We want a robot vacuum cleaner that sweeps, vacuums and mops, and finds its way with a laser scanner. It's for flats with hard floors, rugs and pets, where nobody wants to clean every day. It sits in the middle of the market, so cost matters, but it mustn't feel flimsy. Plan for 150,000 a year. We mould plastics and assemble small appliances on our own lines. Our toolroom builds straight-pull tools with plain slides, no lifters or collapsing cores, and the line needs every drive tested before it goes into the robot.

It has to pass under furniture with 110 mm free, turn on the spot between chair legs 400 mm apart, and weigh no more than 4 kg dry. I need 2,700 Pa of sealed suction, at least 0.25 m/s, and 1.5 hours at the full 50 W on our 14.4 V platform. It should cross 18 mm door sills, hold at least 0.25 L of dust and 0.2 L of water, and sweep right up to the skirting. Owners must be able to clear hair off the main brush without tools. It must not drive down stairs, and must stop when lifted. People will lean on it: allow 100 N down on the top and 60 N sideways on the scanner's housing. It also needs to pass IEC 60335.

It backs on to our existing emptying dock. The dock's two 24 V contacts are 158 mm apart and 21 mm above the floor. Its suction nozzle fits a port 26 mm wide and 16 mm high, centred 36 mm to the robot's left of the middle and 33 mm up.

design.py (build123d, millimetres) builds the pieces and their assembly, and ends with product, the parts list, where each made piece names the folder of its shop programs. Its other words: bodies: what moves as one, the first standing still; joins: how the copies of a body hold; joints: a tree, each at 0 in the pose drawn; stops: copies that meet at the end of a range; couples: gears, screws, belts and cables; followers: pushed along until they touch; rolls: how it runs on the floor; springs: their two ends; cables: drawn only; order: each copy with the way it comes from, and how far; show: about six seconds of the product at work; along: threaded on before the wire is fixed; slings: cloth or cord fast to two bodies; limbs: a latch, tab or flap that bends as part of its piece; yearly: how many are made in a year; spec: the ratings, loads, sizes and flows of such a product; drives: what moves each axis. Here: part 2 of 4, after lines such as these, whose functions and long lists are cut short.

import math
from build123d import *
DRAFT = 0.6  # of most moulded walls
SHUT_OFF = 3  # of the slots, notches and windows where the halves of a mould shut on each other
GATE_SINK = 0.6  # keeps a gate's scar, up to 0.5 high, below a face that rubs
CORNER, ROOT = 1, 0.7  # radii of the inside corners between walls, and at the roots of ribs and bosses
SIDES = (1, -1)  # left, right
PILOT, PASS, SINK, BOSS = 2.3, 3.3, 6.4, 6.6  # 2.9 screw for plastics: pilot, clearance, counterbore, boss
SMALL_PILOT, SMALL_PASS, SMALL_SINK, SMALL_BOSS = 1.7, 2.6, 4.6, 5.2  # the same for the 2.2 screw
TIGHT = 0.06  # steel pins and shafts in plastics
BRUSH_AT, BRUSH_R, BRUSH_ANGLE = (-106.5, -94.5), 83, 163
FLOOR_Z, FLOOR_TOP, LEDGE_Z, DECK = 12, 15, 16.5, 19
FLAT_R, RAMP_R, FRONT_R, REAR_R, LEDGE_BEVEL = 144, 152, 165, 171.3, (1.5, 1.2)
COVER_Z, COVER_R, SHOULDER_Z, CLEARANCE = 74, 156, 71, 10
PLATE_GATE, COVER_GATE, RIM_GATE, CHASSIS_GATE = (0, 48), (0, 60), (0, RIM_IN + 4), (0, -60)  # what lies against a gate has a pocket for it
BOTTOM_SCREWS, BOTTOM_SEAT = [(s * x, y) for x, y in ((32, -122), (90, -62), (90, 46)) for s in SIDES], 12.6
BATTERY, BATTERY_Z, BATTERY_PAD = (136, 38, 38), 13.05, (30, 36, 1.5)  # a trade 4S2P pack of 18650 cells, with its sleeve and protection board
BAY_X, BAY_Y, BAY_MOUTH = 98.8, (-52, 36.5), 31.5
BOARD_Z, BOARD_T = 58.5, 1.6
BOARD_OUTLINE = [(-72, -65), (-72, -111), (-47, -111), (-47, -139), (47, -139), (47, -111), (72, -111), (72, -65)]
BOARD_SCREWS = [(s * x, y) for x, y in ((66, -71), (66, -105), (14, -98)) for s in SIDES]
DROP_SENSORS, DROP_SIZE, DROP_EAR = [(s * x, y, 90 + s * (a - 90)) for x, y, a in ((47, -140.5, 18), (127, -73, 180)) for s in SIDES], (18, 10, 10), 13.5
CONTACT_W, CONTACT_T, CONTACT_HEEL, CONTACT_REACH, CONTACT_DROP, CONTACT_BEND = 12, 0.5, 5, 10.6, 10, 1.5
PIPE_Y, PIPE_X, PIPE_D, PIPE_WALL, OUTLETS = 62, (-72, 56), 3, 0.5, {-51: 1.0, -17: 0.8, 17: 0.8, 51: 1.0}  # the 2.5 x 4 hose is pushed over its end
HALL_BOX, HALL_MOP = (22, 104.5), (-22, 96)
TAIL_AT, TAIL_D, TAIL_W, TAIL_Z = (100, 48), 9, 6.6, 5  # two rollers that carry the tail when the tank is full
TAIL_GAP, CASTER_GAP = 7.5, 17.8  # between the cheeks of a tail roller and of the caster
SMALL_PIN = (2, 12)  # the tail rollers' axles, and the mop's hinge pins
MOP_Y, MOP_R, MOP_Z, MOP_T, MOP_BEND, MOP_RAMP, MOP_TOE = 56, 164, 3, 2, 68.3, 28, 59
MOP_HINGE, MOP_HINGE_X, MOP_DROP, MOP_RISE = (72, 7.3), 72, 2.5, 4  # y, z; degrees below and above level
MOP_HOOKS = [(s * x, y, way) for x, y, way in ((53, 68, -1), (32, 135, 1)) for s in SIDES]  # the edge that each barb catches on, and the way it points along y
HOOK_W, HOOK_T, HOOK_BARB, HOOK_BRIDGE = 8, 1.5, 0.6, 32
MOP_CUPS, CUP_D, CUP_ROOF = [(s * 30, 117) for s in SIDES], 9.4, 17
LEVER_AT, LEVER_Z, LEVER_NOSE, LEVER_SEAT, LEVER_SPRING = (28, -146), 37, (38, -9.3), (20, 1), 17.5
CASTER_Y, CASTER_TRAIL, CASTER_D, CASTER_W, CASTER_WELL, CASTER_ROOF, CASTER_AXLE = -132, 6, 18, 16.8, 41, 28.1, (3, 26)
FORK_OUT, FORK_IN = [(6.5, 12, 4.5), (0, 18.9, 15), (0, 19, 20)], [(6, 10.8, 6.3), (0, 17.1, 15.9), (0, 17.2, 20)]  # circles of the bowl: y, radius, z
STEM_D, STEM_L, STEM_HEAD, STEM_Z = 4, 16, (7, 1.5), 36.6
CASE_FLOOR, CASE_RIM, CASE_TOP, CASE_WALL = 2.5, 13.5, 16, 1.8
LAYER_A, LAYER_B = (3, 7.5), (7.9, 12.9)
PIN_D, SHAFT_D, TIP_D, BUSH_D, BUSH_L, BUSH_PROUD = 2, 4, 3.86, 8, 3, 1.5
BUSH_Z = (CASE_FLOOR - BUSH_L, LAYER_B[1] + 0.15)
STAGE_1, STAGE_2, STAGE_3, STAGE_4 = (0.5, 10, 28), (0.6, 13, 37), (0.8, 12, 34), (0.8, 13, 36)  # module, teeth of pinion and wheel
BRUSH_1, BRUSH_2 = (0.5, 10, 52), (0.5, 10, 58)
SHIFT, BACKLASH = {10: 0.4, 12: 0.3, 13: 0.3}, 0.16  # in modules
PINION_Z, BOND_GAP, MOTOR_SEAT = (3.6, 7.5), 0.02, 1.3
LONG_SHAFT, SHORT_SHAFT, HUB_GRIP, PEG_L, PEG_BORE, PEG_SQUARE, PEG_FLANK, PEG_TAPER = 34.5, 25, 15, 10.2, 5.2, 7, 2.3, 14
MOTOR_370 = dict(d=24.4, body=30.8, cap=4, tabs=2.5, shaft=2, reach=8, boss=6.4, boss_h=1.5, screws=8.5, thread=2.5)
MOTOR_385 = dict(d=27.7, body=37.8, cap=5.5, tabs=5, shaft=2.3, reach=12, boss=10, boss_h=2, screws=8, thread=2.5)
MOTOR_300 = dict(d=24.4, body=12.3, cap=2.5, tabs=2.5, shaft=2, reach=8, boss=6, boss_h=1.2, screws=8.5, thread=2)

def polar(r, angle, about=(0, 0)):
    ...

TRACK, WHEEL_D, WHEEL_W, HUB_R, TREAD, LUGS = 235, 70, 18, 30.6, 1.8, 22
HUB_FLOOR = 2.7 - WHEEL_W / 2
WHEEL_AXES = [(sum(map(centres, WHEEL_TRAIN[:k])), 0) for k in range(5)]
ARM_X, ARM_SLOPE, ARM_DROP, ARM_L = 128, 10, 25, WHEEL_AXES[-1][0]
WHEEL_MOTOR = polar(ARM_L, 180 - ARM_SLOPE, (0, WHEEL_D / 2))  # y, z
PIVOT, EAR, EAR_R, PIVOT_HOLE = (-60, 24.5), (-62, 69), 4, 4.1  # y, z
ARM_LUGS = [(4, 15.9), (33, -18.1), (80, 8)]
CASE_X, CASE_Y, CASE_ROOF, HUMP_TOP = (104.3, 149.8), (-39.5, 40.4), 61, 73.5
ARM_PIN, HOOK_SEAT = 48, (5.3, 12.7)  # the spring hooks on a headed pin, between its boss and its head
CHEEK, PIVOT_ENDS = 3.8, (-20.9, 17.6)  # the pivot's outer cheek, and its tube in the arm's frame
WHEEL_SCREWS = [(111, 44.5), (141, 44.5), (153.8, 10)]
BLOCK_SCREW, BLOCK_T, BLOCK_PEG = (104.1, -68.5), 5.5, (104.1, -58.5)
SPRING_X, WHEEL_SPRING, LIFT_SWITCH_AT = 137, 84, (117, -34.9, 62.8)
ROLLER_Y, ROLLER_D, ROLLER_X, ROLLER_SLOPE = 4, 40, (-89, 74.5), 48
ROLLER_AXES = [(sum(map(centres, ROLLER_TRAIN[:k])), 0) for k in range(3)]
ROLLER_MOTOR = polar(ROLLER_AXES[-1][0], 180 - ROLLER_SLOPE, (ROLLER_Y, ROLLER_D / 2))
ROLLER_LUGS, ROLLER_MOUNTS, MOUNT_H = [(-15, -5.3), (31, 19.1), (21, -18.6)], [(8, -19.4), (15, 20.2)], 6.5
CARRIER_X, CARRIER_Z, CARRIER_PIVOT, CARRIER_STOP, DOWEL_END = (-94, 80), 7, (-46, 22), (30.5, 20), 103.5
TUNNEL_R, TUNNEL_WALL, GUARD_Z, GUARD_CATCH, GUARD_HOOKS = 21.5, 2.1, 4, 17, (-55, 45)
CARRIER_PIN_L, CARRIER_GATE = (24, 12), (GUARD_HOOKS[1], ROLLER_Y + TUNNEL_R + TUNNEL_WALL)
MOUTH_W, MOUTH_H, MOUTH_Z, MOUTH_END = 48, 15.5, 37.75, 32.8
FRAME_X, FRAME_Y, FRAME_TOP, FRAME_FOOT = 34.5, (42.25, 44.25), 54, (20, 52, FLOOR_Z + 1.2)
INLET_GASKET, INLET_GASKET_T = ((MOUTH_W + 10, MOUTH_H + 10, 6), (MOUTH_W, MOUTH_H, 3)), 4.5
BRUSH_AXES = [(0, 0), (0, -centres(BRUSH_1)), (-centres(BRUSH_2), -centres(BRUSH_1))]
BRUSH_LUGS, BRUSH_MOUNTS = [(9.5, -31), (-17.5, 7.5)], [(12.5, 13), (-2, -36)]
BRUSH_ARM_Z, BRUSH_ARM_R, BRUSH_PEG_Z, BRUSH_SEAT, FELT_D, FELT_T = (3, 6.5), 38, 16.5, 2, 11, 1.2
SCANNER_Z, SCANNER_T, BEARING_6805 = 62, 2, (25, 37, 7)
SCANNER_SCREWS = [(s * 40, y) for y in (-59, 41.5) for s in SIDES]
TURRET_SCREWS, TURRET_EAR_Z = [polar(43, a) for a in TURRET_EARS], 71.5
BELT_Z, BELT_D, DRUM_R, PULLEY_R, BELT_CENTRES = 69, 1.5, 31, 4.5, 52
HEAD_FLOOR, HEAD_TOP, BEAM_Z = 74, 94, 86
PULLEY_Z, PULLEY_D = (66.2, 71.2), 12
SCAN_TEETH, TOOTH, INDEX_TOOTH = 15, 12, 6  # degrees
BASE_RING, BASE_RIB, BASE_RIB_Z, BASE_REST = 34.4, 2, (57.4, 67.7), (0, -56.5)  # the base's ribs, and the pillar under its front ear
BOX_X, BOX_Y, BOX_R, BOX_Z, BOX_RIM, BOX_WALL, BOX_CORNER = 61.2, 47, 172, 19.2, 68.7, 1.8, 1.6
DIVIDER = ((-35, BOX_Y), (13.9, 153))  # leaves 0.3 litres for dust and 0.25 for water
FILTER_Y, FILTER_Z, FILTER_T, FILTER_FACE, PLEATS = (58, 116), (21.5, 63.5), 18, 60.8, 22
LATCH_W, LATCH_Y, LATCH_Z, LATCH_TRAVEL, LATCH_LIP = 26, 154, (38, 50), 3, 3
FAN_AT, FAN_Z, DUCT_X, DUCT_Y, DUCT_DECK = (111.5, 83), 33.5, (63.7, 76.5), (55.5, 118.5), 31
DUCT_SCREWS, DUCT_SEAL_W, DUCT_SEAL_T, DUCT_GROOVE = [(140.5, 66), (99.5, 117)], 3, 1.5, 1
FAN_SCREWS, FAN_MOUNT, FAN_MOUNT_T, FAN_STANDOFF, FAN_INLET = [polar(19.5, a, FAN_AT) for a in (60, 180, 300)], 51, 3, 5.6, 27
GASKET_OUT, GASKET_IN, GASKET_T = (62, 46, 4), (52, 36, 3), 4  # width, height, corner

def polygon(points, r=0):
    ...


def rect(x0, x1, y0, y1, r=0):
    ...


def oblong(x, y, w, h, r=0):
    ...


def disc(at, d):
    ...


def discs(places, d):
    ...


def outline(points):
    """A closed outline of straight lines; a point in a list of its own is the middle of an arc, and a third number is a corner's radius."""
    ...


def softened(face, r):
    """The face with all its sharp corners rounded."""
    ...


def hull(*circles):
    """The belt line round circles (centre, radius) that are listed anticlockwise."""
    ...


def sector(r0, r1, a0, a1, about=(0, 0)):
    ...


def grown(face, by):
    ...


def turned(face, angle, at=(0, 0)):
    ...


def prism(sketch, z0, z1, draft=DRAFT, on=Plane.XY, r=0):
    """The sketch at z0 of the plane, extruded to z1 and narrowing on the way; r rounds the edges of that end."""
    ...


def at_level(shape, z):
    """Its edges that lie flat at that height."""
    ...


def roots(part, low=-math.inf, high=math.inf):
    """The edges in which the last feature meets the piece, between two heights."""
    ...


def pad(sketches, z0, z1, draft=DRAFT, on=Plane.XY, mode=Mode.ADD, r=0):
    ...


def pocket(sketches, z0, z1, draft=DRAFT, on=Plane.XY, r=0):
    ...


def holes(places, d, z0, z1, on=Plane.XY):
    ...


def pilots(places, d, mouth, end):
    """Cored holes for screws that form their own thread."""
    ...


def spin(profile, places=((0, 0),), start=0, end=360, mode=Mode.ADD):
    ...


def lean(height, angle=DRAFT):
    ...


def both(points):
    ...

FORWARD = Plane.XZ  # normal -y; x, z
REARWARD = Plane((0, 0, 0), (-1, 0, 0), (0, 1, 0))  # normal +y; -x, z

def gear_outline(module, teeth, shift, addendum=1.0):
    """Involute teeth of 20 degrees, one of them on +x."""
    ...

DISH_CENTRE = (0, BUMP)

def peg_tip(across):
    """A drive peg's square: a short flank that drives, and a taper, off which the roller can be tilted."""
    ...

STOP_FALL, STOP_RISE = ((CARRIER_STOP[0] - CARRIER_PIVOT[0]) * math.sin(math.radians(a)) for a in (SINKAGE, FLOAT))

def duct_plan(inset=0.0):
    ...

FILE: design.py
def make_bottom_cover():
    """Shuts the battery well, and keeps the roller carrier's four pins and the bellows frame in their slots."""
    with BuildPart() as cover:
        spin([(0, CLEARANCE), (FLAT_R - 3.3, CLEARANCE), (FLAT_R - 0.5, FLOOR_Z - 0.4), (FLAT_R - 0.5, FLOOR_Z), (0, FLOOR_Z)], [DISH_CENTRE], 90, 450)  # its edge carries on the chassis' ramp
        pocket(rect(-160, 160, MOP_Y - 2, 160), CLEARANCE, FLOOR_Z, 0)
        pocket([rect(s * 106.8, s * 160, -54.7, 60, 3) for s in SIDES], CLEARANCE, FLOOR_Z, 0)
        pocket(rect(CARRIER_X[0] - 3.4, BAY_X - 0.2, -31, BAY_Y[1], 1), CLEARANCE, FLOOR_Z, 0)
        holes([(0, CASTER_Y)], CASTER_WELL + 0.5, CLEARANCE, FLOOR_Z)
        holes([BRUSH_AT], 30, CLEARANCE, FLOOR_Z)
        holes([CHASSIS_GATE], 7, FLOOR_Z - 0.5, FLOOR_Z)
        pocket([turned(oblong(0, -4, DROP_SIZE[0] + 1, DROP_SIZE[1] + 9, 2), (a + 90) % 180 - 90, (x, y)) for x, y, a in DROP_SENSORS], CLEARANCE, FLOOR_Z, 0)
        pad([oblong(s * (BAY_X + 2.6), y, 4, 3.8) for s in SIDES for y in CARRIER_PIVOT[:1]], FLOOR_Z, CARRIER_PIVOT[1] - 2.05)
        pad([oblong(s * (BAY_X + 2.6), y, 4, 3.8) for s in SIDES for y in CARRIER_STOP[:1]], FLOOR_Z, CARRIER_STOP[1] - STOP_FALL - 2)
        pad(discs(BOTTOM_SCREWS, 10), FLOOR_Z, BOTTOM_SEAT + 2, 0)
        y, z = TAIL_AT[1], TAIL_Z
        skid = prism(polygon([(y - 11, CLEARANCE), (y - 2.2, z - 2.5), (y + 2.2, z - 2.5), (y + 5.5, CLEARANCE)]), -120, 120, 0, Plane.YZ)
        add([skid & prism(oblong(x + s * (TAIL_GAP / 2 + 1.2), y, 2.4, 24), CLEARANCE, 0) for x, _ in both([TAIL_AT]) for s in SIDES])  # ramped cheeks of the tail rollers
        keel = prism(polygon([(-54, CLEARANCE), (-46, CLEARANCE - 2.8), (y - 3, CLEARANCE - 2.8), (y - 3, CLEARANCE)]), -120, 120, 0, Plane.YZ)
        add([keel & prism(rect(s * (TAIL_AT[0] + TAIL_GAP / 2), s * (TAIL_AT[0] + TAIL_GAP / 2 + 2.4), -60, y), CLEARANCE, 0) for s in SIDES])  # stiffen the strips beside the roller
        holes([(y, z)], SMALL_PIN[0] - TIGHT, -120, 120, Plane.YZ)
        holes(BOTTOM_SCREWS, SINK, CLEARANCE, BOTTOM_SEAT)
        holes(BOTTOM_SCREWS, PASS, BOTTOM_SEAT, BOTTOM_SEAT + 2)
    return cover.part


def make_tail_roller():
    r, w, rim, bore = TAIL_D / 2, TAIL_W / 2, TAIL_W / 2 - GATE_SINK, SMALL_PIN[0] / 2 + 0.1
    with BuildPart() as roller:
        spin([(bore, -w), (1.9, -w), (2.1, -rim), (r - 0.7, -rim), [(r, 0)], (r - 0.7, rim), (2.1, rim), (1.9, w), (bore, w)])
    return roller.part


def make_battery_pad():
    with BuildPart() as foam:
        pad(oblong(0, 0, *BATTERY_PAD[:2], 2), 0, BATTERY_PAD[2], 0)
    return foam.part


def make_bumper_lever():
    """The same piece on both sides, turned over. Its flag enters an optical switch."""
    x, y = LEVER_NOSE
    with BuildPart() as lever:
        pad(hull(((0, 0), 4.4), (LEVER_NOSE, 2.5)), -1.25, 1.25, 0)
        pad([rect(LEVER_SEAT[0] - 4, LEVER_SEAT[0] + 4, -4, LEVER_SEAT[1]), oblong(LEVER_SEAT[0], LEVER_SEAT[1] + 1, 3.2, 6, 1), rect(x - 4, x, y + 1, 8.3, 1)], -1.25, 1.25, 0)
        pad(disc((0, 0), 7.6), -3, 3, 0)
        holes([(0, 0)], STEM_D + 0.2, -3, 3)
    return lever.part


def make_headed_pin():
    r = STEM_D / 2
    with BuildPart() as pin:
        spin([(0, -STEM_L), (r - 0.3, -STEM_L), (r, -STEM_L + 0.5), (r, 0), (STEM_HEAD[0] / 2, 0), (STEM_HEAD[0] / 2, STEM_HEAD[1] - 0.4), (STEM_HEAD[0] / 2 - 0.4, STEM_HEAD[1]), (0, STEM_HEAD[1])])
    return pin.part


def knurled_pin(d, length):
    """Knurled where it is pressed into plastics."""
    with BuildPart() as pin:
        Cylinder(d / 2, length, align=(Align.CENTER, Align.CENTER, Align.MIN))
        chamfer(pin.edges().filter_by(GeomType.CIRCLE), d / 10)
    return pin.part


def make_caster_axle():
    return knurled_pin(*CASTER_AXLE)


def make_small_pin():
    return knurled_pin(*SMALL_PIN)


def bowl(circles):
    return Solid.make_loft([disc((0, y), 2 * r).translate((0, 0, z)).outer_wire() for y, r, z in circles], ruled=True)


def make_caster_fork():
    """A bowl whose ribbed nose slopes 38 degrees, so that it rides up a sill."""
    outside, core = bowl(FORK_OUT), bowl([*((y, r - 0.4, z + 0.4) for y, r, z in FORK_OUT[:2]), (0, 18.4, 23)])
    with BuildPart() as fork:
        add(outside - bowl(FORK_IN))
        ribs = bowl([(y - 1, r - 0.2, z) for y, r, z in FORK_OUT[:2]]) & prism(disc((0, 0), 2 * FORK_OUT[1][1] - 0.6), 0, 20, 0)
        add([(ribs & prism(rect(x - 0.6, x + 0.6, -20, -4.6), 0, 20, 0)) - core for x in (-6, 0, 6)])
        add([prism(oblong(0, CASTER_TRAIL, w, h, r), FORK_OUT[0][2], top) & core for w, h, r, top in ((CASTER_GAP + 3.6, CASTER_D + 5.2, 5.6, CASTER_D + 3), (36, 6.4, 0, CASTER_D / 2 + 3.2))])  # hood, axle seats
        pad(disc((0, 0), 8.2), CASTER_D + 2, CASTER_ROOF)
        fillet(roots(fork), CORNER)
        pocket(oblong(0, CASTER_TRAIL, CASTER_GAP, CASTER_D + 1.6, 4), 4, CASTER_D + 1.1, r=CORNER)
        holes([(0, 0)], STEM_D - TIGHT, STEM_Z - STEM_L, CASTER_ROOF)
        holes([(CASTER_TRAIL, CASTER_D / 2)], CASTER_AXLE[0] - TIGHT, -20, 20, Plane.YZ)
    return fork.part


def make_caster_roller():
    r, w, rim = CASTER_D / 2, CASTER_W / 2, CASTER_W / 2 - GATE_SINK
    with BuildPart() as roller:
        spin([(1.57, 0), (1.66, -w), (3.4, -w), (3.5, -1), (5.2, -1), (5.3, -rim), (r - 2, -rim), [(r, 0)], (r - 2, rim), (5.3, rim), (5.2, 1), (3.5, 1), (3.4, w), (1.66, w)])
    return roller.part


def make_charging_contact():
    """A strip that is screwed down by its foot and hangs in a notch of the shell."""
    t, x, r = CONTACT_T, CONTACT_REACH, CONTACT_BEND
    centre = (x - t - r, -r)
    with BuildPart() as contact:
        side = outline([(-CONTACT_HEEL, 0), (centre[0], 0), [polar(r, 45, centre)], (x - t, -r), (x - t, -CONTACT_DROP), (x, -CONTACT_DROP), (x, -r), [polar(r + t, 45, centre)], (centre[0], t), (-CONTACT_HEEL, t)])
        pad(side, -CONTACT_W / 2, CONTACT_W / 2, 0, FORWARD)
        holes([(0, 0)], PASS, 0, t)
    return contact.part


def make_water_pipe():
    """Along x, with its outlets downward; the outer two are the larger."""
    with BuildPart() as pipe:
        pad(disc((0, 0), PIPE_D) - disc((0, 0), PIPE_D - 2 * PIPE_WALL), *PIPE_X, 0, Plane.YZ)
        for x, d in OUTLETS.items():
            holes([(x, 0)], d, -PIPE_D, 0)
    return pipe.part


def mop_plan(inset=0.0):
    face = disc((0, 0), 2 * (MOP_R - inset)) & rect(-170, 170, MOP_Y + inset, 180)
    return face.face().fillet_2d(10 - inset, [v for v in face.vertices() if abs(v.Y - MOP_Y - inset) < 0.01])


def mop_layer(low, high, front):
    """What lies between two levels, with its front turned up as a ramp."""
    bend = lambda z: MOP_BEND + lean(z, MOP_RAMP / 2)
    tip = lambda z: (front, z + lean(bend(z) - front, MOP_RAMP))
    return prism(polygon([(180, low), (180, high), (bend(high), high), tip(high), tip(low), (bend(low), low)]), -180, 180, 0, Plane.YZ)


def mop_blade(x, y, way):
    """What the mould needs to form a hook's barb."""
    return prism(rect(x - HOOK_W / 2 - 0.9, x + HOOK_W / 2 + 0.9, y - way * 0.45, y + way * 1.6), CLEARANCE, FLOOR_TOP + 0.4, SHUT_OFF)


def mop_hook(y, way):
    """A hook's side view. Its barb slopes 35 degrees underneath, so that a firm pull frees it."""
    face, catch = -0.1, FLOOR_TOP - 0.05
    rows = [(face - HOOK_T, FLOOR_Z), (face, FLOOR_Z), (face - 0.05, catch), (HOOK_BARB, catch + lean(HOOK_BARB + 0.15, 35)), (HOOK_BARB, catch + 0.9), (-0.6, catch + 3.4), (face - HOOK_T + 0.15, catch + 3.4)]
    return polygon([(y + way * u, z) for u, z in rows[::way]])


def make_mop_holder():
    """Snaps under the chassis by four opposed hooks, each on a bridge that bends aside; its two spring cups locate it."""
    (y, z), front = MOP_HINGE, MOP_Y - 1
    back = y + (CLEARANCE - MOP_Z - MOP_T) / lean(1, MOP_RISE)  # this edge stops the plate
    side = MOP_HINGE_X + 8
    with BuildPart() as holder:
        pad(polygon([(-side, front), (side, front), (side, y + 9), (54, back), (-54, back), (-side, y + 9)], 4), CLEARANCE, FLOOR_Z, 0)
        for x, edge, way in MOP_HOOKS:
            pocket([rect(x - HOOK_BRIDGE / 2, x + HOOK_BRIDGE / 2, edge + way * a, edge + way * b, 0.4) for a, b in ((-0.1, 1.5), (-0.1 - HOOK_T, -1.4 - HOOK_T))], CLEARANCE, FLOOR_Z, 0)
            add(prism(mop_hook(edge, way), x - HOOK_W, x + HOOK_W, 0, Plane.YZ) & prism(oblong(x, edge, HOOK_W, 9), FLOOR_Z, DECK, SHUT_OFF))
        r = CUP_D / 2
        spin([(0, FLOOR_Z), (r, FLOOR_Z), (r - 0.06, CUP_ROOF + 0.5), (r - 1, CUP_ROOF + 1.6), (0, CUP_ROOF + 1.6)], MOP_CUPS)
        pocket(discs(MOP_CUPS, MOP_COIL[0] + 0.9), CLEARANCE, CUP_ROOF, 2)
        add([mop_knuckle(s * (MOP_HINGE_X + 3), CLEARANCE, 2.7) for s in SIDES])
        holes([MOP_HINGE], SMALL_PIN[0] - TIGHT, -side, side, Plane.YZ)
        pad(disc(HALL_MOP, 9), CLEARANCE, FLOOR_Z - 4.4, 0)
        holes([HALL_MOP], 6.05, FLOOR_Z - 3.2, FLOOR_Z)
        holes([(x, PIPE_Y) for x in OUTLETS], 4.4, CLEARANCE, FLOOR_Z)
    return holder.part


def mop_knuckle(x, foot, r, width=6):
    y, z = MOP_HINGE
    way = math.copysign(1, z - foot)
    side = outline([(y - r - 0.2, foot), (y + r + 0.2, foot), (y + r, z), [(y, z + way * r)], (y - r, z)])
    return prism(side, x - width, x + width, 0, Plane.YZ) & prism(oblong(x, y, width, 12), foot, z + way * (r + 1))


def make_mop_plate():
    """Hinged on the holder; two springs press it on the floor, and its toe stops it when the robot is lifted."""
    top, y = MOP_Z + MOP_T, MOP_HINGE[0]
    toe, rib = CLEARANCE - lean(y - MOP_TOE, MOP_DROP), y + 10
    with BuildPart() as plate:
        add(mop_layer(MOP_Z, top, MOP_TOE) & prism(mop_plan(), MOP_Z, toe, 1))
        pad((mop_plan(0.4) - mop_plan(2)) & rect(-170, 170, rib - 0.8, 170), top, top + 3, 1)
        pad(disc((0, 0), 2 * MOP_R - 2.4) & rect(-170, 170, rib - 0.7, rib + 0.9), top, top + 3, 0)
        pad([rect(x - 0.7, x + 0.7, rib, math.sqrt((MOP_R - 1.2) ** 2 - x * x)) for x in (-118, -86, 86, 118)], top, top + 2.4, 0)
        pad(discs(MOP_CUPS, MOP_COIL[0] - 2 * MOP_COIL[1] - 0.3), top, top + 2.4, 5)  # seat the springs
        holes(MOP_CUPS, 2, top, top + 2.4)
        add([mop_knuckle(s * (MOP_HINGE_X - 3.1), top, 2.4, 5.8) for s in SIDES])
        pocket([oblong(s * (MOP_HINGE_X + 3.2), y, 6.8, 7, 0.5) for s in SIDES], MOP_Z - 1, CLEARANCE, 0)  # for the holder's knuckles
        holes([MOP_HINGE], SMALL_PIN[0] + 0.2, -MOP_HINGE_X, MOP_HINGE_X, Plane.YZ)
        holes([(x, PIPE_Y + 1.5) for x in OUTLETS], 5.5, MOP_Z, CLEARANCE)
    return plate.part


def make_main_board():
    with BuildPart() as board:
        pad(polygon(BOARD_OUTLINE, 2), 0, BOARD_T, 0)
        holes(BOARD_SCREWS, 3.2, 0, BOARD_T)
    return board.part


def duct_room():
    low = prism(duct_plan(2), DECK - 1, DUCT_DECK - 2, r=CORNER)
    return low.fuse(prism(rect(DUCT_X[0] + 2, DUCT_X[1] - 1.7, DUCT_Y[0] + 2.2, DUCT_Y[1] - 2.2, 2.5), DECK - 1, FILTER_Z[1] + 1.5, 0.5, r=CORNER))


def make_fan_duct():
    """Leads the air from the filter down and under the fan, which stands on its deck."""
    with BuildPart() as duct:
        pad(rect(DUCT_X[0] - 4, DUCT_X[1], *DUCT_Y, 3), DECK, FILTER_Z[1] + 4, r=2.4)
        pad(duct_plan(), DECK, DUCT_DECK)
        fillet(roots(duct, DUCT_DECK), CORNER)
        pad(discs(FAN_SCREWS, FAN_STANDOFF - 0.1), DUCT_DECK, FAN_Z, 1)
        pad(discs(DUCT_SCREWS, BOSS), DECK, DECK + 9.5)
        pad([hull((at, 1), (polar(26, math.degrees(math.atan2(at[1] - FAN_AT[1], at[0] - FAN_AT[0])), FAN_AT), 1)) for at in DUCT_SCREWS], DECK, DECK + 9)
        pocket(rect(DUCT_X[0] - 5, DUCT_X[0], 50, 125), DECK - 1, COVER_Z, 0)  # the gasket's face, which a slide forms
        add(duct_room(), mode=Mode.SUBTRACT)
        pocket(rect(FILTER_Y[0] + 3, FILTER_Y[1] - 3, FILTER_Z[0] + 2, FILTER_Z[1] - 2, 3), DUCT_X[0], DUCT_X[0] + 3, 0, Plane.YZ)
        holes([FAN_AT], FAN_INLET, DUCT_DECK - 2, DUCT_DECK)
        pocket(discs(FAN_SCREWS, PASS + 0.1), DUCT_DECK - 2, FAN_Z)
        pilots(DUCT_SCREWS, PILOT + 0.1, DECK, DECK + 8.2)
    return duct.part


def make_duct_gasket():
    with BuildPart() as gasket:
        pad(oblong(0, 0, *GASKET_OUT) - oblong(0, 0, *GASKET_IN), 0, GASKET_T, 0)
    return gasket.part


def make_duct_seal():
    with BuildPart() as seal:
        pad(duct_plan() - duct_plan(DUCT_SEAL_W), 0, DUCT_SEAL_T, 0)
    return seal.part


def make_fan_mount():
    """Squeezed to the height of the duct's three standoffs."""
    with BuildPart() as ring:
        pad(disc((0, 0), FAN_MOUNT) - disc((0, 0), FAN_INLET), 0, FAN_MOUNT_T, 0)
        holes([(x - FAN_AT[0], y - FAN_AT[1]) for x, y in FAN_SCREWS], FAN_STANDOFF, 0, FAN_MOUNT_T)
    return ring.part


# ---------------------------------------------------------------- gears and gearboxes

def wheel_gear(stage, layer, hub_r):
    """The wheel of a stage, cored out on both sides to a web."""
    module, pinion, teeth = stage
    rim = module * (teeth / 2 - SHIFT[pinion] - 1.25) - 1.6
    pad(gear_outline(module, teeth, -SHIFT[pinion]), *layer, 0)
    if rim > hub_r + 1.2:
        web = disc((0, 0), 2 * rim) - disc((0, 0), 2 * hub_r)
        add([prism(web, z, z + 1.3, 0) for z in (layer[0], layer[1] - 1.3)], mode=Mode.SUBTRACT)


def compound_gear(driven, driving, wheel_low):
    module, teeth, _ = driving
    with BuildPart() as gear:
        wheel_gear(driven, LAYER_A if wheel_low else LAYER_B, module * (teeth / 2 + SHIFT[teeth] + 1) + 0.2)
        pad(gear_outline(module, teeth, SHIFT[teeth], 0.85), *((LAYER_A[1], LAYER_B[1]) if wheel_low else (LAYER_A[0], LAYER_B[0])), 0)
        holes([(0, 0)], PIN_D + 0.12, LAYER_A[0], LAYER_B[1])
    return gear.part


def output_gear(stage, hub_d):
    with BuildPart() as gear:
        wheel_gear(stage, LAYER_B, hub_d / 2)
        pad(disc((0, 0), hub_d), LAYER_B[0], CASE_FLOOR + 0.15, 1)
        holes([(0, 0)], SHAFT_D - TIGHT, 0, CASE_RIM)
    return gear.part


def make_first_gear():
    return compound_gear(STAGE_1, STAGE_2, True)


def make_second_gear():
    return compound_gear(STAGE_2, STAGE_3, False)


def make_third_gear():
    return compound_gear(STAGE_3, STAGE_4, True)


def make_output_gear():
    return output_gear(STAGE_4, 9)


def make_brush_gear():
    return compound_gear(BRUSH_1, BRUSH_2, True)


def make_brush_output_gear():
    return output_gear(BRUSH_2, 6.6)


def pinion(stage, motor):
    """Bonded with retaining compound, so that no press bears on the motor's bushes."""
    module, teeth, _ = stage
    with BuildPart() as gear:
        pad(gear_outline(module, teeth, SHIFT[teeth]), *PINION_Z, 0)
        holes([(0, 0)], motor["shaft"] + BOND_GAP, *PINION_Z)
    return gear.part


def make_small_pinion():
    return pinion(STAGE_1, MOTOR_370)


def make_roller_pinion():
    return pinion(STAGE_3, MOTOR_385)


def shaft_profile(length, tip):
    r, small = SHAFT_D / 2, TIP_D / 2
    return [(0, 0), (small - 0.4, 0), (small, 0.4), (small, tip), (r, tip + 0.3), (r, length - 0.4), (r - 0.4, length), (0, length)]


def shaft(length, tip):
    """Knurled under the gear and on its tip, which is thinner so that the knurl passes the bush."""
    with BuildPart() as pin:
        spin(shaft_profile(length, tip))
    return pin.part


def make_wheel_shaft():
    return shaft(LONG_SHAFT, HUB_GRIP)


def make_short_shaft():
    return shaft(SHORT_SHAFT, PEG_BORE)


def make_drive_peg():
    """Pressed on a shaft; its square drives the roller or the side brush."""
    with BuildPart() as peg:
        pad(disc((0, 0), 10), 0, PEG_BORE, 1)
        add(peg_tip(PEG_SQUARE))
        holes([(0, 0)], TIP_D - TIGHT, 0, PEG_BORE)
        holes([(0, 0)], SMALL_PILOT, 0, PEG_L)
    return peg.part


def gear_case(plan, axes, lugs, motor, way=(0, 1)):
    """Features of every gear case: floor, wall, motor seat, pin seats, bush seat and the bosses of its cover."""
    pad(plan, 0, CASE_RIM)
    pad(discs(lugs, SMALL_BOSS + 0.4), 0, CASE_RIM)
    pocket(grown(plan, -CASE_WALL), CASE_RIM, CASE_FLOOR, r=CORNER)
    pad(discs(axes[1:-1], 5), CASE_FLOOR, LAYER_A[0] - 0.15, 0)
    pad(disc(axes[-1], BUSH_D + 4), 0, -BUSH_PROUD, 0)
    holes(axes[1:-1], PIN_D - 0.03, 1, LAYER_A[0])
    holes(axes[-1:], BUSH_D - TIGHT, BUSH_Z[0], CASE_FLOOR)
    holes(axes[-1:], SHAFT_D + 1, -BUSH_PROUD, CASE_FLOOR)  # the bush lies between this lip and the gear
    holes(axes[:1], motor["boss"] + 0.1, 0, CASE_FLOOR)
    screws = [(s * motor["screws"] * way[0], s * motor["screws"] * way[1]) for s in SIDES]
    holes(screws, motor["thread"] + 0.3, 0, CASE_FLOOR)
    holes(screws, 5.4, MOTOR_SEAT, CASE_FLOOR + CORNER)
    pilots(lugs, SMALL_PILOT + 0.05, CASE_RIM, 2)


def gear_cover(plan, axes, lugs):
    """Features of every gear cover; its lip sets it on the case."""
    pad([plan, *discs(lugs, SMALL_BOSS + 0.4)], CASE_RIM, CASE_TOP, 0)
    pad(grown(plan, -CASE_WALL - 0.08) - grown(plan, -CASE_WALL - 1.2), CASE_RIM, LAYER_B[1] + 0.15, 0)
    pad(discs(axes[1:-1], 5), CASE_RIM, LAYER_B[1] + 0.15, 0)
    pad(disc(axes[-1], BUSH_D + 4), BUSH_Z[1], CASE_TOP + BUSH_PROUD, 0)
    holes(axes[1:-1], PIN_D + 0.14, LAYER_B[1], CASE_TOP - 0.95)
    holes(axes[-1:], BUSH_D - TIGHT, BUSH_Z[1], BUSH_Z[1] + BUSH_L)
    holes(axes[-1:], SHAFT_D + 1, BUSH_Z[1], CASE_TOP + BUSH_PROUD)
    holes(lugs, SMALL_PASS, CASE_RIM, CASE_TOP)

# ---------------------------------------------------------------- wheel modules

def on_arm(point):
    """A place (y, z) of the product in the left arm's frame."""
    y, z = point[0] - WHEEL_MOTOR[0], point[1] - WHEEL_MOTOR[1]
    return polar(math.hypot(y, z), math.degrees(math.atan2(z, y)) + ARM_SLOPE)


def arm_plan():
    return hull((WHEEL_AXES[0], 13.6), (WHEEL_AXES[3], 16.7), (WHEEL_AXES[4], 17.4), (WHEEL_AXES[3], 16.7))


def swing_arm(hand):
    pivot, ear = on_arm(PIVOT), on_arm(EAR)
    with BuildPart() as arm:
        pad([hull((pivot, 4.3), ((6, -6), 8)), hull(((-3, 8), 6.5), (ear, EAR_R))], 0, CASE_FLOOR, 0)
        pad(hull((pivot, 1.2), ((4, -12.9), 1.2)), 0, CASE_RIM - 1)
        gear_case(arm_plan(), WHEEL_AXES, ARM_LUGS, MOTOR_370)
        add([prism(disc(pivot, 8.4), 0, end) for end in PIVOT_ENDS])
        add([prism(disc(ear, 2 * EAR_R - 0.2), z0, z1, 1) for z0, z1 in ((CASE_FLOOR, HOOK_SEAT[0]), (0, -3))])
        pad(disc(ear, 6), -3, -4.6, 20)
        pad(disc(ear, 4.2), -4.6, -17)  # finger for the lift switch
        holes([ear], STEM_D - TIGHT, HOOK_SEAT[1] - STEM_L, 0)
        pocket(disc(ear, STEM_D - TIGHT), 0, HOOK_SEAT[0], -DRAFT)
        pad(disc(WHEEL_AXES[-1], 21) - disc(WHEEL_AXES[-1], 18), 0, -5)  # dust lip
        holes([pivot], PIVOT_HOLE, -30, 30)
        if hand < 0:
            mirror(about=Plane.XZ, mode=Mode.REPLACE)
    return arm.part


def arm_cover(hand):
    with BuildPart() as cover:
        gear_cover(arm_plan(), WHEEL_AXES, ARM_LUGS)
        if hand < 0:
            mirror(about=Plane.XZ, mode=Mode.REPLACE)
    return cover.part


def arm_way():
    """The inner and front faces of the arm's way out lean, for the halves of the mould shut on them."""
    flare = lean(CASE_ROOF - DECK + 1, SHUT_OFF)
    return prism(rect(ARM_X - 0.7 - flare, 160, CASE_Y[0] + lean(CASE_ROOF - DECK) - 0.1 - flare, -20), DECK - 1, CASE_ROOF, SHUT_OFF)


def wheel_case_room():
    """The rooms of arm and wheel, and the arm's way out at the front."""
    x0, x1 = CASE_X[0] + 2.4, CASE_X[1] - 2.3
    low = prism(rect(x0, x1, CASE_Y[0] + 2.3, CASE_Y[1] - 2.3, 2), DECK - 1, CASE_ROOF - 2, r=CORNER)
    hump = prism(rect(x0 + 0.1, ARM_X, -26.8, 26.8, 2), DECK - 1, HUMP_TOP - 2, r=CORNER)
    way = prism(rect(x0, x1, CASE_Y[0] - 6, 0), DECK - 1, CASE_ROOF - 2, r=CORNER) & arm_way()
    return low.fuse(hump, way)


def wheel_case(hand):
    x0, x1 = CASE_X
    switch_x, switch_y, switch_z = LIFT_SWITCH_AT
    anchor = EAR[0] + 2.1 + WHEEL_SPRING
    with BuildPart() as case:
        pad(rect(x0, x1, *CASE_Y, 3), DECK, CASE_ROOF)
        pad(rect(x0, ARM_X + 2.2, -29.1, 29.1, 3), DECK, HUMP_TOP, r=2.4)
        fillet(roots(case, CASE_ROOF), CORNER)
        add(prism(rect(x1 - 4, x1, CASE_Y[0] - 6, CASE_Y[0] + 4), DECK, CASE_ROOF) & arm_way())  # the outer wall ends in the leaning face
        pad([rect(x1 - 2.3, x1, PIVOT[0], CASE_Y[0] + 4), rect(x1 - CHEEK, x1 + 0.1, PIVOT[0] - 5, PIVOT[0] + 4.5)], DECK, PIVOT[1] + 5.5)  # the pivot's outer cheek
        pad(discs(WHEEL_SCREWS, BOSS), DECK, DECK + 9.5)
        pad([oblong(x, y - 3, 3, 3) for x, y in WHEEL_SCREWS[:2]] + [oblong(WHEEL_SCREWS[2][0] - 3.2, WHEEL_SCREWS[2][1], 3.4, 3)], DECK, DECK + 9)
        add(wheel_case_room(), mode=Mode.SUBTRACT)
        pad(rect(ARM_X + 2, x1 - 2, 3, 5.2), CASE_ROOF - 2, WHEEL_D / 2 + 17.15)  # upper stop
        pad(rect(ARM_X - 1.5, ARM_X + 3.5, CASE_Y[0] + 0.45, CASE_Y[0] + 3.5), CASE_ROOF - 1, EAR[1] - 0.5)  # lower stop
        pad(rect(ARM_X, ARM_X + 2.2, CASE_Y[0] + 2, -27.5), CASE_ROOF - 1, EAR[1] - 0.5)  # and its stay
        pad(oblong(SPRING_X, anchor + 1.15, 4.4, 2.5), CASE_ROOF - 1, HUMP_TOP)  # the spring's anchor; the top cover keeps the hook on it
        pad(oblong(SPRING_X, anchor + 4, 2, 6), CASE_ROOF - 1, EAR[1] - 1.2)
        pad(rect(switch_x - 6, switch_x + 6, switch_y - 3.2, switch_y + 1.5), CASE_ROOF - 1, switch_z, 0)
        pad(discs([(switch_x + s * 3.25, switch_y) for s in SIDES], 2.06), switch_z, switch_z + 5, 0)
        holes(WHEEL_SCREWS, PILOT, DECK, DECK + 8.2)
        holes([PIVOT], 4 - TIGHT, x0 - 1, x1 + 1, Plane.YZ)
        if hand < 0:
            mirror(about=Plane.YZ, mode=Mode.REPLACE)
    return case.part


def make_pivot_block():
    """The pivot's inner cheek, about its screw. It is pressed on the pin, and a peg keeps it from turning."""
    reach = PIVOT[0] - BLOCK_SCREW[1]
    with BuildPart() as block:
        pad([disc((0, 0), BOSS), rect(-BLOCK_T / 2, BLOCK_T / 2, 0, reach + 4.6)], DECK, PIVOT[1] + 4.6)
        spin([(0, DECK - 2.5), (1.1, DECK - 2.5), (1.5, DECK - 2), (1.5, DECK), (0, DECK)], [(0, BLOCK_PEG[1] - BLOCK_SCREW[1])])
        holes([(0, 0)], PILOT, DECK, DECK + 8.2)
        holes([(reach, PIVOT[1])], 4 - TIGHT, -3, 3, Plane.YZ)
    return block.part


def make_arm_pin():
    return knurled_pin(4, ARM_PIN)


def make_left_arm():
    return swing_arm(1)


def make_right_arm():
    return swing_arm(-1)


def make_left_arm_cover():
    return arm_cover(1)


def make_right_arm_cover():
    return arm_cover(-1)


def make_left_wheel_case():
    return wheel_case(1)


def make_right_wheel_case():
    return wheel_case(-1)


def make_wheel_hub():
    """Its middle plane is z = 0; it is open toward the arm, at +z."""
    w, bore = WHEEL_W / 2, (TIP_D - TIGHT) / 2
    with BuildPart() as hub:
        spin([(0, -w), (HUB_R - 0.1, -w), (HUB_R + 0.1, w), (HUB_R - 2.2, w), (HUB_R - 2.4, 2.4 - w, CORNER), (13.1, 2.4 - w, CORNER), (12.95, w), (11.3, w), (11.15, 2.4 - w, CORNER), (4.6, 2.4 - w, CORNER), (4.4, w - 0.3), (0, w - 0.3)], start=22.5, end=382.5)
        pad([turned(rect(12, HUB_R - 1.5, -0.8, 0.8), a) for a in range(0, 360, 45)], 1 - w, w - 2)
        fillet(roots(hub) - at_level(hub, w - 2), ROOT)
        pad([turned(rect(4, 12, -0.7, 0.7), a) for a in range(0, 360, 90)], 1 - w, 2)
        fillet(roots(hub) - at_level(hub, 2), ROOT)
        spin([(0, HUB_FLOOR - lean(bore, 31)), (bore, HUB_FLOOR), (bore, w), (0, w)], mode=Mode.SUBTRACT)
        pocket(disc((0, 0), TIP_D + 1.4), w, w - 0.8, 45)
    return hub.part


def make_tyre():
    """Two staggered rows of lugs."""
    w, r = WHEEL_W / 2, WHEEL_D / 2
    with BuildPart() as tyre:
        spin([(HUB_R - 0.1, -w), (r - TREAD - 0.15, -w), (r - TREAD, 0), (r - TREAD - 0.15, w), (HUB_R + 0.1, w)])
        for way, turn in ((1, 0), (-1, 180 / LUGS)):
            pad([sector(r - TREAD - 0.8, r, a - 5, a + 5) for a in (turn + k * 360 / LUGS for k in range(LUGS))], 0, way * w, 1)
    return tyre.part


def coil(outer, wire, length):
    with BuildPart() as spring:
        pad(disc((0, 0), outer) - disc((0, 0), outer - 2 * wire), 0, length, 0)
    return spring.part


WHEEL_COIL, LEVER_COIL, LATCH_COIL = (7, 0.8, WHEEL_SPRING), (5.5, 0.45, LEVER_SPRING), (9, 0.6, LATCH_Z[1] - 2 - BOX_Z - BOX_WALL)  # outside, wire, fitted length
MOP_COIL = (6, 0.5, CUP_ROOF - MOP_Z - MOP_T)


def make_wheel_spring():
    return coil(*WHEEL_COIL)


def make_lever_spring():
    return coil(*LEVER_COIL)


def make_mop_spring():
    return coil(*MOP_COIL)


def make_latch_spring():
    return coil(*LATCH_COIL)


# ---------------------------------------------------------------- roller module and side brush drive

def on_roller_case(point):
    """A place in the roller gearbox's frame as (y, z) of the product."""
    return polar(math.hypot(*point), math.degrees(math.atan2(point[1], point[0])) - ROLLER_SLOPE, ROLLER_MOTOR)


def arch(r, foot):
    y, z = ROLLER_Y, ROLLER_D / 2
    flare = lean(z - foot, 2)
    return outline([(y - r - flare, foot), (y + r + flare, foot), polar(r, 2, (y, z)), [(y, z + r)], polar(r, 178, (y, z))])


def mouth(wall=0.0):
    return oblong(0, MOUTH_Z, MOUTH_W + 2 * wall, MOUTH_H + 2 * wall, 3 + wall)


def carrier_room():
    x0, x1 = CARRIER_X
    tunnel = prism(arch(TUNNEL_R, CARRIER_Z - 1), x0, x1, 0, Plane.YZ) & prism(rect(x0 + 1.9, x1 - 1.9, -40, 40), CARRIER_Z - 1, 50)
    ends = tunnel.edges().filter_by(Axis.X, reverse=True) - at_level(tunnel, CARRIER_Z - 1)
    return tunnel.fillet(CORNER, ends).fuse(prism(oblong(0, 16.6, MOUTH_W + 1.6, 21.2, 2), CARRIER_Z - 1, MOUTH_Z + MOUTH_H / 2 + 0.6))


def make_roller_carrier():
    """A tunnel over the roller, with the suction mouth behind it. Slides form both ends and the mouth."""
    x0, x1 = CARRIER_X
    front = [(-36, 33.4), (-50.3, 26.5), (-50.6, 16), (-32, 16), (-21, CARRIER_Z), (35.3, CARRIER_Z), (35, 25)]
    with BuildPart() as carrier:
        pad(arch(TUNNEL_R + TUNNEL_WALL, CARRIER_Z), x0 + 1, x1 - 1, 0, Plane.YZ)
        pad(oblong(0, 16.6, MOUTH_W + 6, 25.4, 4), CARRIER_Z, MOUTH_Z + MOUTH_H / 2 + 2.8)
        pad(mouth(1.8), 28.2, MOUTH_END, DRAFT, REARWARD)
        left = prism(polygon([*front, (10, 54), (-4.5, 54.5), (-6.5, 44), (-12, 36), (-21, 33.4)]), x1 - 3, x1, 0, Plane.YZ)
        right = prism(polygon([*front, (14, 44.5), (-6, 44.5)]), x0, x0 + 3, 0, Plane.YZ)
        add([left & prism(rect(x1 - 2.7, x1 + 5, -70, 70), CARRIER_Z, 60), right & prism(rect(x0 - 5, x0 + 2.7, -70, 70), CARRIER_Z, 60)])
        pad([oblong(x, ROLLER_Y + s * (TUNNEL_R + TUNNEL_WALL + 0.5), 10, 3) for x in GUARD_HOOKS for s in SIDES], CARRIER_Z, GUARD_CATCH)
        pad(discs([CARRIER_PIVOT, CARRIER_STOP], 8), x1, BAY_X - 0.4, DRAFT, Plane.YZ)
        pad(discs([CARRIER_PIVOT, CARRIER_STOP], 8), x0, 0.4 - BAY_X, DRAFT, Plane.YZ)
        add(carrier_room(), mode=Mode.SUBTRACT)
        pocket(mouth(), 36, 26, DRAFT, REARWARD)
        pocket(arch(8, CARRIER_Z - 1), x0 - 1, x0 + 3, 0, Plane.YZ)  # takes the roller's end cap
        holes([CARRIER_PIVOT, CARRIER_STOP], 4 - TIGHT, DOWEL_END - CARRIER_PIN_L[0], BAY_X, Plane.YZ)
        holes([CARRIER_PIVOT, CARRIER_STOP], 4 - TIGHT, -BAY_X, x0 + 3, Plane.YZ)
        holes([(ROLLER_Y, ROLLER_D / 2)], BUSH_D + 4.2, x1 - 3, x1, Plane.YZ)
        pad(discs(map(on_roller_case, ROLLER_MOUNTS), BOSS), x1, x1 + MOUNT_H, DRAFT, Plane.YZ)  # clock the gearbox, which is screwed on from outside
        holes(map(on_roller_case, ROLLER_MOUNTS), PILOT, x1 - 1.6, x1 + MOUNT_H, Plane.YZ)
    return carrier.part


def make_long_carrier_pin():
    return knurled_pin(4, CARRIER_PIN_L[0])


def make_short_carrier_pin():
    return knurled_pin(4, CARRIER_PIN_L[1])


GUARD_REACH = TUNNEL_R + TUNNEL_WALL + 2.1
GUARD_LIP = [(-23.4, GUARD_Z), (-23.4, CARRIER_Z), (-24.8, CARRIER_Z), (-28.4, 9.8), (-30, 9.8), (-30, 9.2)]


def guard_hook(side):
    """A snap arm's side view, in front of the tunnel (-1) or behind it (1). Its barb slopes 45 degrees underneath, so that a finger pulls the guard off."""
    catch, root = GUARD_CATCH - 0.1, 0.7 - lean(CARRIER_Z - GUARD_Z, SHUT_OFF)
    rows = [(root, CARRIER_Z), (2, CARRIER_Z), (1.2, catch + 3.6), (0.3, catch + 3.6), (-0.8, catch + 1.2), (-0.8, catch + 0.8), (root - lean(catch - CARRIER_Z, SHUT_OFF), catch)]
    return polygon([(ROLLER_Y + side * (GUARD_REACH + y), z) for y, z in rows[::side]])


def guard_blades():
    """What the mould needs to form the barbs."""
    return [prism(oblong(x, ROLLER_Y + s * (GUARD_REACH - 0.6), 9.8, 2.6), GUARD_Z, GUARD_CATCH + 0.9, SHUT_OFF) for x in GUARD_HOOKS for s in SIDES]


def make_roller_guard():
    with BuildPart() as guard:
        pad(rect(CARRIER_X[0], CARRIER_X[1] - 0.4, ROLLER_Y - GUARD_REACH - 3.4, ROLLER_Y + GUARD_REACH + 3.4, 2), GUARD_Z, CARRIER_Z, 0)
        chamfer(guard.faces().sort_by(Axis.Z)[0].edges(), 1.5)
        pad(polygon(GUARD_LIP), ROLLER_X[0], ROLLER_X[1], 0, Plane.YZ)  # a ramp for sills
        pad([oblong(x + way * 6.3, ROLLER_Y + s * (GUARD_REACH + 0.6), 2, 3.6) for x, way in zip(GUARD_HOOKS, (-1, 1)) for s in SIDES], CARRIER_Z, CARRIER_Z + 4.5, 1)  # cheeks beside the catch blocks
        pocket(rect(ROLLER_X[0] + 0.5, ROLLER_X[1] + 0.5, ROLLER_Y - 16.8, ROLLER_Y + 16.8, 1), GUARD_Z, CARRIER_Z, 0)
        add(guard_blades(), mode=Mode.SUBTRACT)
        holes([CARRIER_GATE], 3.6, CARRIER_Z - 0.5, CARRIER_Z)
        add([prism(guard_hook(s), x - 5, x + 5, 0, Plane.YZ) & prism(oblong(x, ROLLER_Y, 8.2, 80), CARRIER_Z, GUARD_CATCH + 4) for x in GUARD_HOOKS for s in SIDES])
    return guard.part


SCRAPER = [(0, 0), (0, -1.2), (-2, -GUARD_Z), (-1, -GUARD_Z), (1.6, -1.2), (6, -1.2), (6, 0)]


def make_scraper():
    with BuildPart() as lip:
        pad(polygon(SCRAPER), *ROLLER_X, 0, Plane.YZ)
    return lip.part


BELLOWS_WALL, BELLOWS_FLANGE_T, BELLOWS_COLLAR = 0.8, 0.9, (29.3, 1.82)  # the collar's front, and how far its inside stands off the mouth
FOLD_Y, FOLD_W, FOLD_ROOT, FOLD_CREST, FOLD_R = (32.6, 37.6), 1.7, 0.2, 6.1, 0.5  # the insides of the folds; root and crest stand so far off the mouth


def bellows_body(wall):
    """The passage and its folds, grown by a wall."""
    front, collar = BELLOWS_COLLAR
    with BuildPart() as body:
        pad(mouth(collar + wall), front, FOLD_Y[0], 0, REARWARD)
        pad(mouth(FOLD_ROOT + wall), FOLD_Y[0], FRAME_Y[0], 0, REARWARD)
        for y in FOLD_Y:
            pad(mouth(FOLD_CREST + wall), y - wall, y + FOLD_W + wall, 0, REARWARD)
        flanks = body.faces().filter_by(Axis.Y).sort_by(Axis.Y)[1:-1]
        crests, feet = [e for f in flanks for e in f.outer_wire().edges()], [e for f in flanks for e in f.inner_wires()[0].edges()]
        fillet(crests, FOLD_R + wall)
        fillet(feet, FOLD_R + BELLOWS_WALL - wall)
    return body.part


def make_bellows():
    """Rubber of 35 Shore A. Its two deep, thin folds let the carrier sink by its own weight."""
    with BuildPart() as bellows:
        add(bellows_body(BELLOWS_WALL))
        pad(mouth(5.5), FRAME_Y[0] - BELLOWS_FLANGE_T, FRAME_Y[0], 0, REARWARD)
        add(bellows_body(0), mode=Mode.SUBTRACT)
    return bellows.part


def make_bellows_frame():
    """Stands in two slots of the chassis; the bottom cover keeps its foot in a rebate."""
    half, toe, top = FRAME_FOOT
    with BuildPart() as frame:
        pad(rect(-FRAME_X, FRAME_X, FLOOR_Z, FRAME_TOP, 2), *FRAME_Y, 0, REARWARD)
        pad(rect(-half, half, FLOOR_Z, top), FRAME_Y[1], toe, DRAFT, REARWARD)
        pocket(mouth(), *FRAME_Y, 0, REARWARD)
    return frame.part


def make_inlet_gasket():
    outside, inside = INLET_GASKET
    with BuildPart() as gasket:
        pad(oblong(0, 0, *outside) - oblong(0, 0, *inside), 0, INLET_GASKET_T, 0)
    return gasket.part


def make_roller_cap():
    """The roller's pin turns in it; it comes out with the roller. Its z is the product's x."""
    x0 = CARRIER_X[0]
    with BuildPart() as cap:
        pad(arch(7.85, CARRIER_Z + 0.1), x0, x0 + 2.5, 0)
        pad(disc((ROLLER_Y, ROLLER_D / 2), 25), x0 + 2.5, ROLLER_X[0] - 0.4, 0)
        pad(disc((ROLLER_Y, ROLLER_D / 2), 7), ROLLER_X[0] - 0.4, ROLLER_X[0] + 4, 1)
        holes([(ROLLER_Y, ROLLER_D / 2)], 11, x0, x0 + 2.5)
        holes([(ROLLER_Y, ROLLER_D / 2)], 3.2, x0, ROLLER_X[0] + 4)
    return cap.part


def roller_plan():
    return hull((ROLLER_AXES[0], 13.4), (ROLLER_AXES[1], 16.7), (ROLLER_AXES[2], 17.4), (ROLLER_AXES[1], 16.7))


def make_roller_gear_case():
    with BuildPart() as case:
        pad(discs(ROLLER_MOUNTS, BOSS + 3.4), 0, MOUNT_H + 2)
        gear_case(roller_plan(), ROLLER_AXES, ROLLER_LUGS, MOTOR_385)
        pocket(oblong(0, 0, 4.6, 2 * MOTOR_385["screws"]), MOTOR_SEAT, CASE_FLOOR, 0)  # joins the screws' counterbores to the motor's hole
        holes(ROLLER_AXES[-1:], BUSH_D - 1.6, -BUSH_PROUD, 0)
        pocket(discs(ROLLER_MOUNTS, BOSS + 0.3), 0, MOUNT_H)
        holes(ROLLER_MOUNTS, PASS, MOUNT_H, MOUNT_H + 2)
    return case.part


def make_roller_gear_cover():
    with BuildPart() as cover:
        gear_cover(roller_plan(), ROLLER_AXES, ROLLER_LUGS)
    return cover.part


def brush_plan():
    return hull((BRUSH_AXES[0], 13.6), (BRUSH_AXES[2], 17.3), (BRUSH_AXES[1], 15.9))


def make_brush_gear_case():
    with BuildPart() as case:
        pad([hull((at, 2), (toward, 2)) for at, toward in zip(BRUSH_LUGS, (BRUSH_AXES[1], (-10, -3)))], 0, CASE_RIM)
        gear_case(brush_plan(), BRUSH_AXES, BRUSH_LUGS, MOTOR_370, (1, 0))
    return case.part


def make_brush_gear_cover():
    with BuildPart() as cover:
        pad([hull((at, 3.4), (toward, 4)) for at, toward in zip([*BRUSH_MOUNTS, *BRUSH_LUGS], (BRUSH_AXES[0], (-2, -22), (3, -22), (-10, -3)))], CASE_RIM, CASE_TOP, 0)
        gear_cover(brush_plan(), BRUSH_AXES, BRUSH_LUGS)
        pad(discs(BRUSH_MOUNTS, BOSS - 0.2), CASE_RIM, CASE_TOP - 9.5)
        pilots(BRUSH_MOUNTS, PILOT + 0.1, CASE_TOP, CASE_TOP - 8.2)
    return cover.part


def make_felt_seal():
    with BuildPart() as seal:
        pad(disc((0, 0), FELT_D) - disc((0, 0), SHAFT_D), 0, FELT_T, 0)
    return seal.part


# ---------------------------------------------------------------- scanner

SCANNER_MOTOR, INDEX_SWITCH_AT = polar(BELT_CENTRES, 210), (0, -25)
SCANNER_MOTOR_SCREWS = [(SCANNER_MOTOR[0], SCANNER_MOTOR[1] + s * MOTOR_300["screws"]) for s in SIDES]


def make_scanner_base():
    """Ribbed on both faces, for it carries the turret over the open roller bay."""
    top, (_, outside, width), (keel, crest) = SCANNER_Z + SCANNER_T, BEARING_6805, BASE_RIB_Z
    bearing = lambda at: math.degrees(math.atan2(at[1], at[0]))
    on_ring = lambda at, turn=0: polar(BASE_RING, bearing(at) + turn)
    rib = lambda a, b: hull((a, BASE_RIB / 2), (b, BASE_RIB / 2))
    inner, outer = BASE_RING - BASE_RIB / 2, BASE_RING + BASE_RIB / 2
    stays = [rib(on_ring(at), at) for at in TURRET_SCREWS[:2]]
    spars = [*(rib(on_ring(at, 7 * s), polar(2.5 * s, bearing(at) + 90, at)) for at in SCANNER_SCREWS for s in SIDES), rib((0, -BASE_RING), BASE_REST)]
    runs = [*((on_ring(at, turn), at) for at in SCANNER_SCREWS for turn in (-11, 11)), ((0, -BASE_RING), BASE_REST)]
    keels = [rib(a, polar(-6.2, bearing(b), b)) for a, b in runs if a[1] < 22]  # none over the bellows, which rises with the roller
    plan = [hull(((0, 0), outer + 0.4), (SCANNER_MOTOR, 14)), *(hull((at, 5.1), (polar(26, bearing(at)), 10)) for at in SCANNER_SCREWS), *(hull((at, 4), ((at[0] * 0.6, at[1] * 0.6), 6)) for at in TURRET_SCREWS),
            hull((BASE_REST, 3), (TURRET_SCREWS[2], 4))]
    blank = disc((0, 0), 170)
    with BuildPart() as base:
        pad(disc((0, 0), outside + 4.4), top - 0.2, top + width - 0.6)
        pad([turned(disc((0, 0), SMALL_BOSS), bearing(at) + 180, at) for at in TURRET_SCREWS], top - 0.2, TURRET_EAR_Z)
        pad([disc((0, 0), 2 * outer) - disc((0, 0), 2 * inner), *discs(SCANNER_SCREWS, 9.8), *spars, *stays], top - 0.2, crest, 1)
        pad([sector(inner, outer, 144, 396), *keels, *stays], SCANNER_Z + 0.2, keel, 1)
        pad(blank, SCANNER_Z, top, 0)
        fillet(roots(base), ROOT)
        pocket(blank - plan, SCANNER_Z - 1, top + 1, 0)
        pocket(discs(SCANNER_SCREWS, SINK + 0.2), crest, top, 1)
        holes([(0, 0)], outside + 0.1, top, top + 3)
        pocket(disc((0, 0), outside + 0.1), top + 3, top + width, -1)  # leads the bearing in
        pocket(disc((0, 0), outside - 3) - disc((0, 0), 18), top - 0.6, top, 0)  # clears the inner ring
        holes([(0, 0)], 6, SCANNER_Z, top)
        holes([SCANNER_MOTOR], MOTOR_300["boss"] + 0.1, SCANNER_Z, top)
        holes(SCANNER_MOTOR_SCREWS, 2.3, SCANNER_Z, top)
        holes(SCANNER_SCREWS, PASS, SCANNER_Z, top)
        pilots(TURRET_SCREWS, SMALL_PILOT + 0.05, TURRET_EAR_Z, top)
        pocket(oblong(*INDEX_SWITCH_AT, 5.1, 6.1), SCANNER_Z, top, 0)
    return base.part


OPTICS_SCREWS = [(s * 23.5, 0) for s in SIDES]


def make_scanner_rotor():
    """Its drum is the large pulley; the hood's edge is the groove's upper flank."""
    low, (bore, _, width) = SCANNER_Z + SCANNER_T, BEARING_6805
    hub, flange = (bore - 0.1) / 2, BELT_Z - 1
    with BuildPart() as rotor:
        spin([(hub - 2, low + 0.4), (hub - 0.4, low + 0.4), (hub - 0.12, low + 0.8), (hub, low + width - 2), (hub, low + width), (hub + 1.5, low + width), (hub + 1.6, HEAD_FLOOR - 2, ROOT), (DRUM_R - 1.8, HEAD_FLOOR - 2, CORNER), (DRUM_R - 1.7, flange - 1.4), (DRUM_R + 1.7, flange - 1.4),
              (DRUM_R + 1.65, flange - 0.3), (DRUM_R, flange), (DRUM_R - 0.06, HEAD_FLOOR - 0.5), (DRUM_R - 0.4, HEAD_FLOOR), (hub - 1.9, HEAD_FLOOR)])
        teeth = [(270 + k * 360 / SCAN_TEETH, TOOTH if k else INDEX_TOOTH) for k in range(SCAN_TEETH)]  # the narrow one is in the optical switch when the beam looks ahead
        pad([sector(24.4, 25.6, a - w / 2, a + w / 2) for a, w in teeth], HEAD_FLOOR - 2, HEAD_FLOOR - 4.8, 0)
        pad(discs(OPTICS_SCREWS, SMALL_BOSS), HEAD_FLOOR, HEAD_FLOOR + 5)
        pilots(OPTICS_SCREWS, SMALL_PILOT + 0.05, HEAD_FLOOR + 5, HEAD_FLOOR - 0.8)
    return rotor.part


def hood_windows():
    return [prism(disc((x, BEAM_Z), d), DRUM_R + 4, 20, 0, FORWARD) for x, d in ((-11, 6), (10, 7.5))]


def make_scanner_hood():
    foot = BELT_Z + 1
    with BuildPart() as hood:
        spin([(DRUM_R + 0.04, foot), (DRUM_R + 1.7, foot + 0.3), (DRUM_R + 1.45, HEAD_TOP, CORNER + 1.6), (0, HEAD_TOP), (0, HEAD_TOP - 1.6), (DRUM_R - 0.2, HEAD_TOP - 1.6, CORNER)])
        pad([turned(rect(DRUM_R - 1.8, DRUM_R + 0.6, -0.8, 0.8), a) for a in (90, 210, 330)], HEAD_TOP - 1.6, HEAD_FLOOR)  # stand on the rotor
        add(hood_windows(), mode=Mode.SUBTRACT)
    return hood.part


def make_scanner_pulley():
    r, bore = PULLEY_D / 2, (MOTOR_300["shaft"] + BOND_GAP) / 2
    with BuildPart() as pulley:
        spin([(bore, PULLEY_Z[0]), (r, PULLEY_Z[0]), (r, BELT_Z - 1), (PULLEY_R, BELT_Z - 1), (PULLEY_R, BELT_Z + 1), (r, BELT_Z + 1), (r, PULLEY_Z[1]), (bore, PULLEY_Z[1])])
    return pulley.part


# ---------------------------------------------------------------- dust and water box

LID_TOP = BOX_RIM + 1.8


def box_plan(inset=0.0):
    return (rect(inset - BOX_X, BOX_X - inset, BOX_Y + inset, 200, max(4 - inset, 0.5)) & disc((0, 0), 2 * (BOX_R - inset))).face()


def dust_side(off):
    """All that lies left of the divider and the latch's room, and stands off their middle."""
    (x0, y0), (x1, y1) = DIVIDER
    return grown(polygon([(x0 - (x1 - x0) * 0.1, y0 - (y1 - y0) * 0.1), (90, 30), (90, 190), (x1, 190), (x1, y1)]), -off)


def dust_room(inset):
    return softened((box_plan(BOX_WALL + inset) & dust_side(0.9 + inset)).face(), max(BOX_CORNER - inset, 0.3))


def tank_room(inset):
    latch = rect(-LATCH_W / 2, LATCH_W / 2, LATCH_Y, 190)
    return softened((box_plan(BOX_WALL + inset) - dust_side(-0.9 - inset) - grown(latch, BOX_WALL + inset)).face(), max(BOX_CORNER - inset, 0.3))


def chambers():
    """Dust, water and latch, at the rim."""
    return [dust_room(0), tank_room(0), softened((box_plan(BOX_WALL) & rect(-LATCH_W / 2, LATCH_W / 2, LATCH_Y, 190)).face(), BOX_CORNER)]


def latch_window(y0, y1):
    return prism(rect(-10.5, 10.5, LATCH_Z[1] - LATCH_TRAVEL - 1, BOX_RIM - 3, 3), y0, y1, 0, REARWARD)
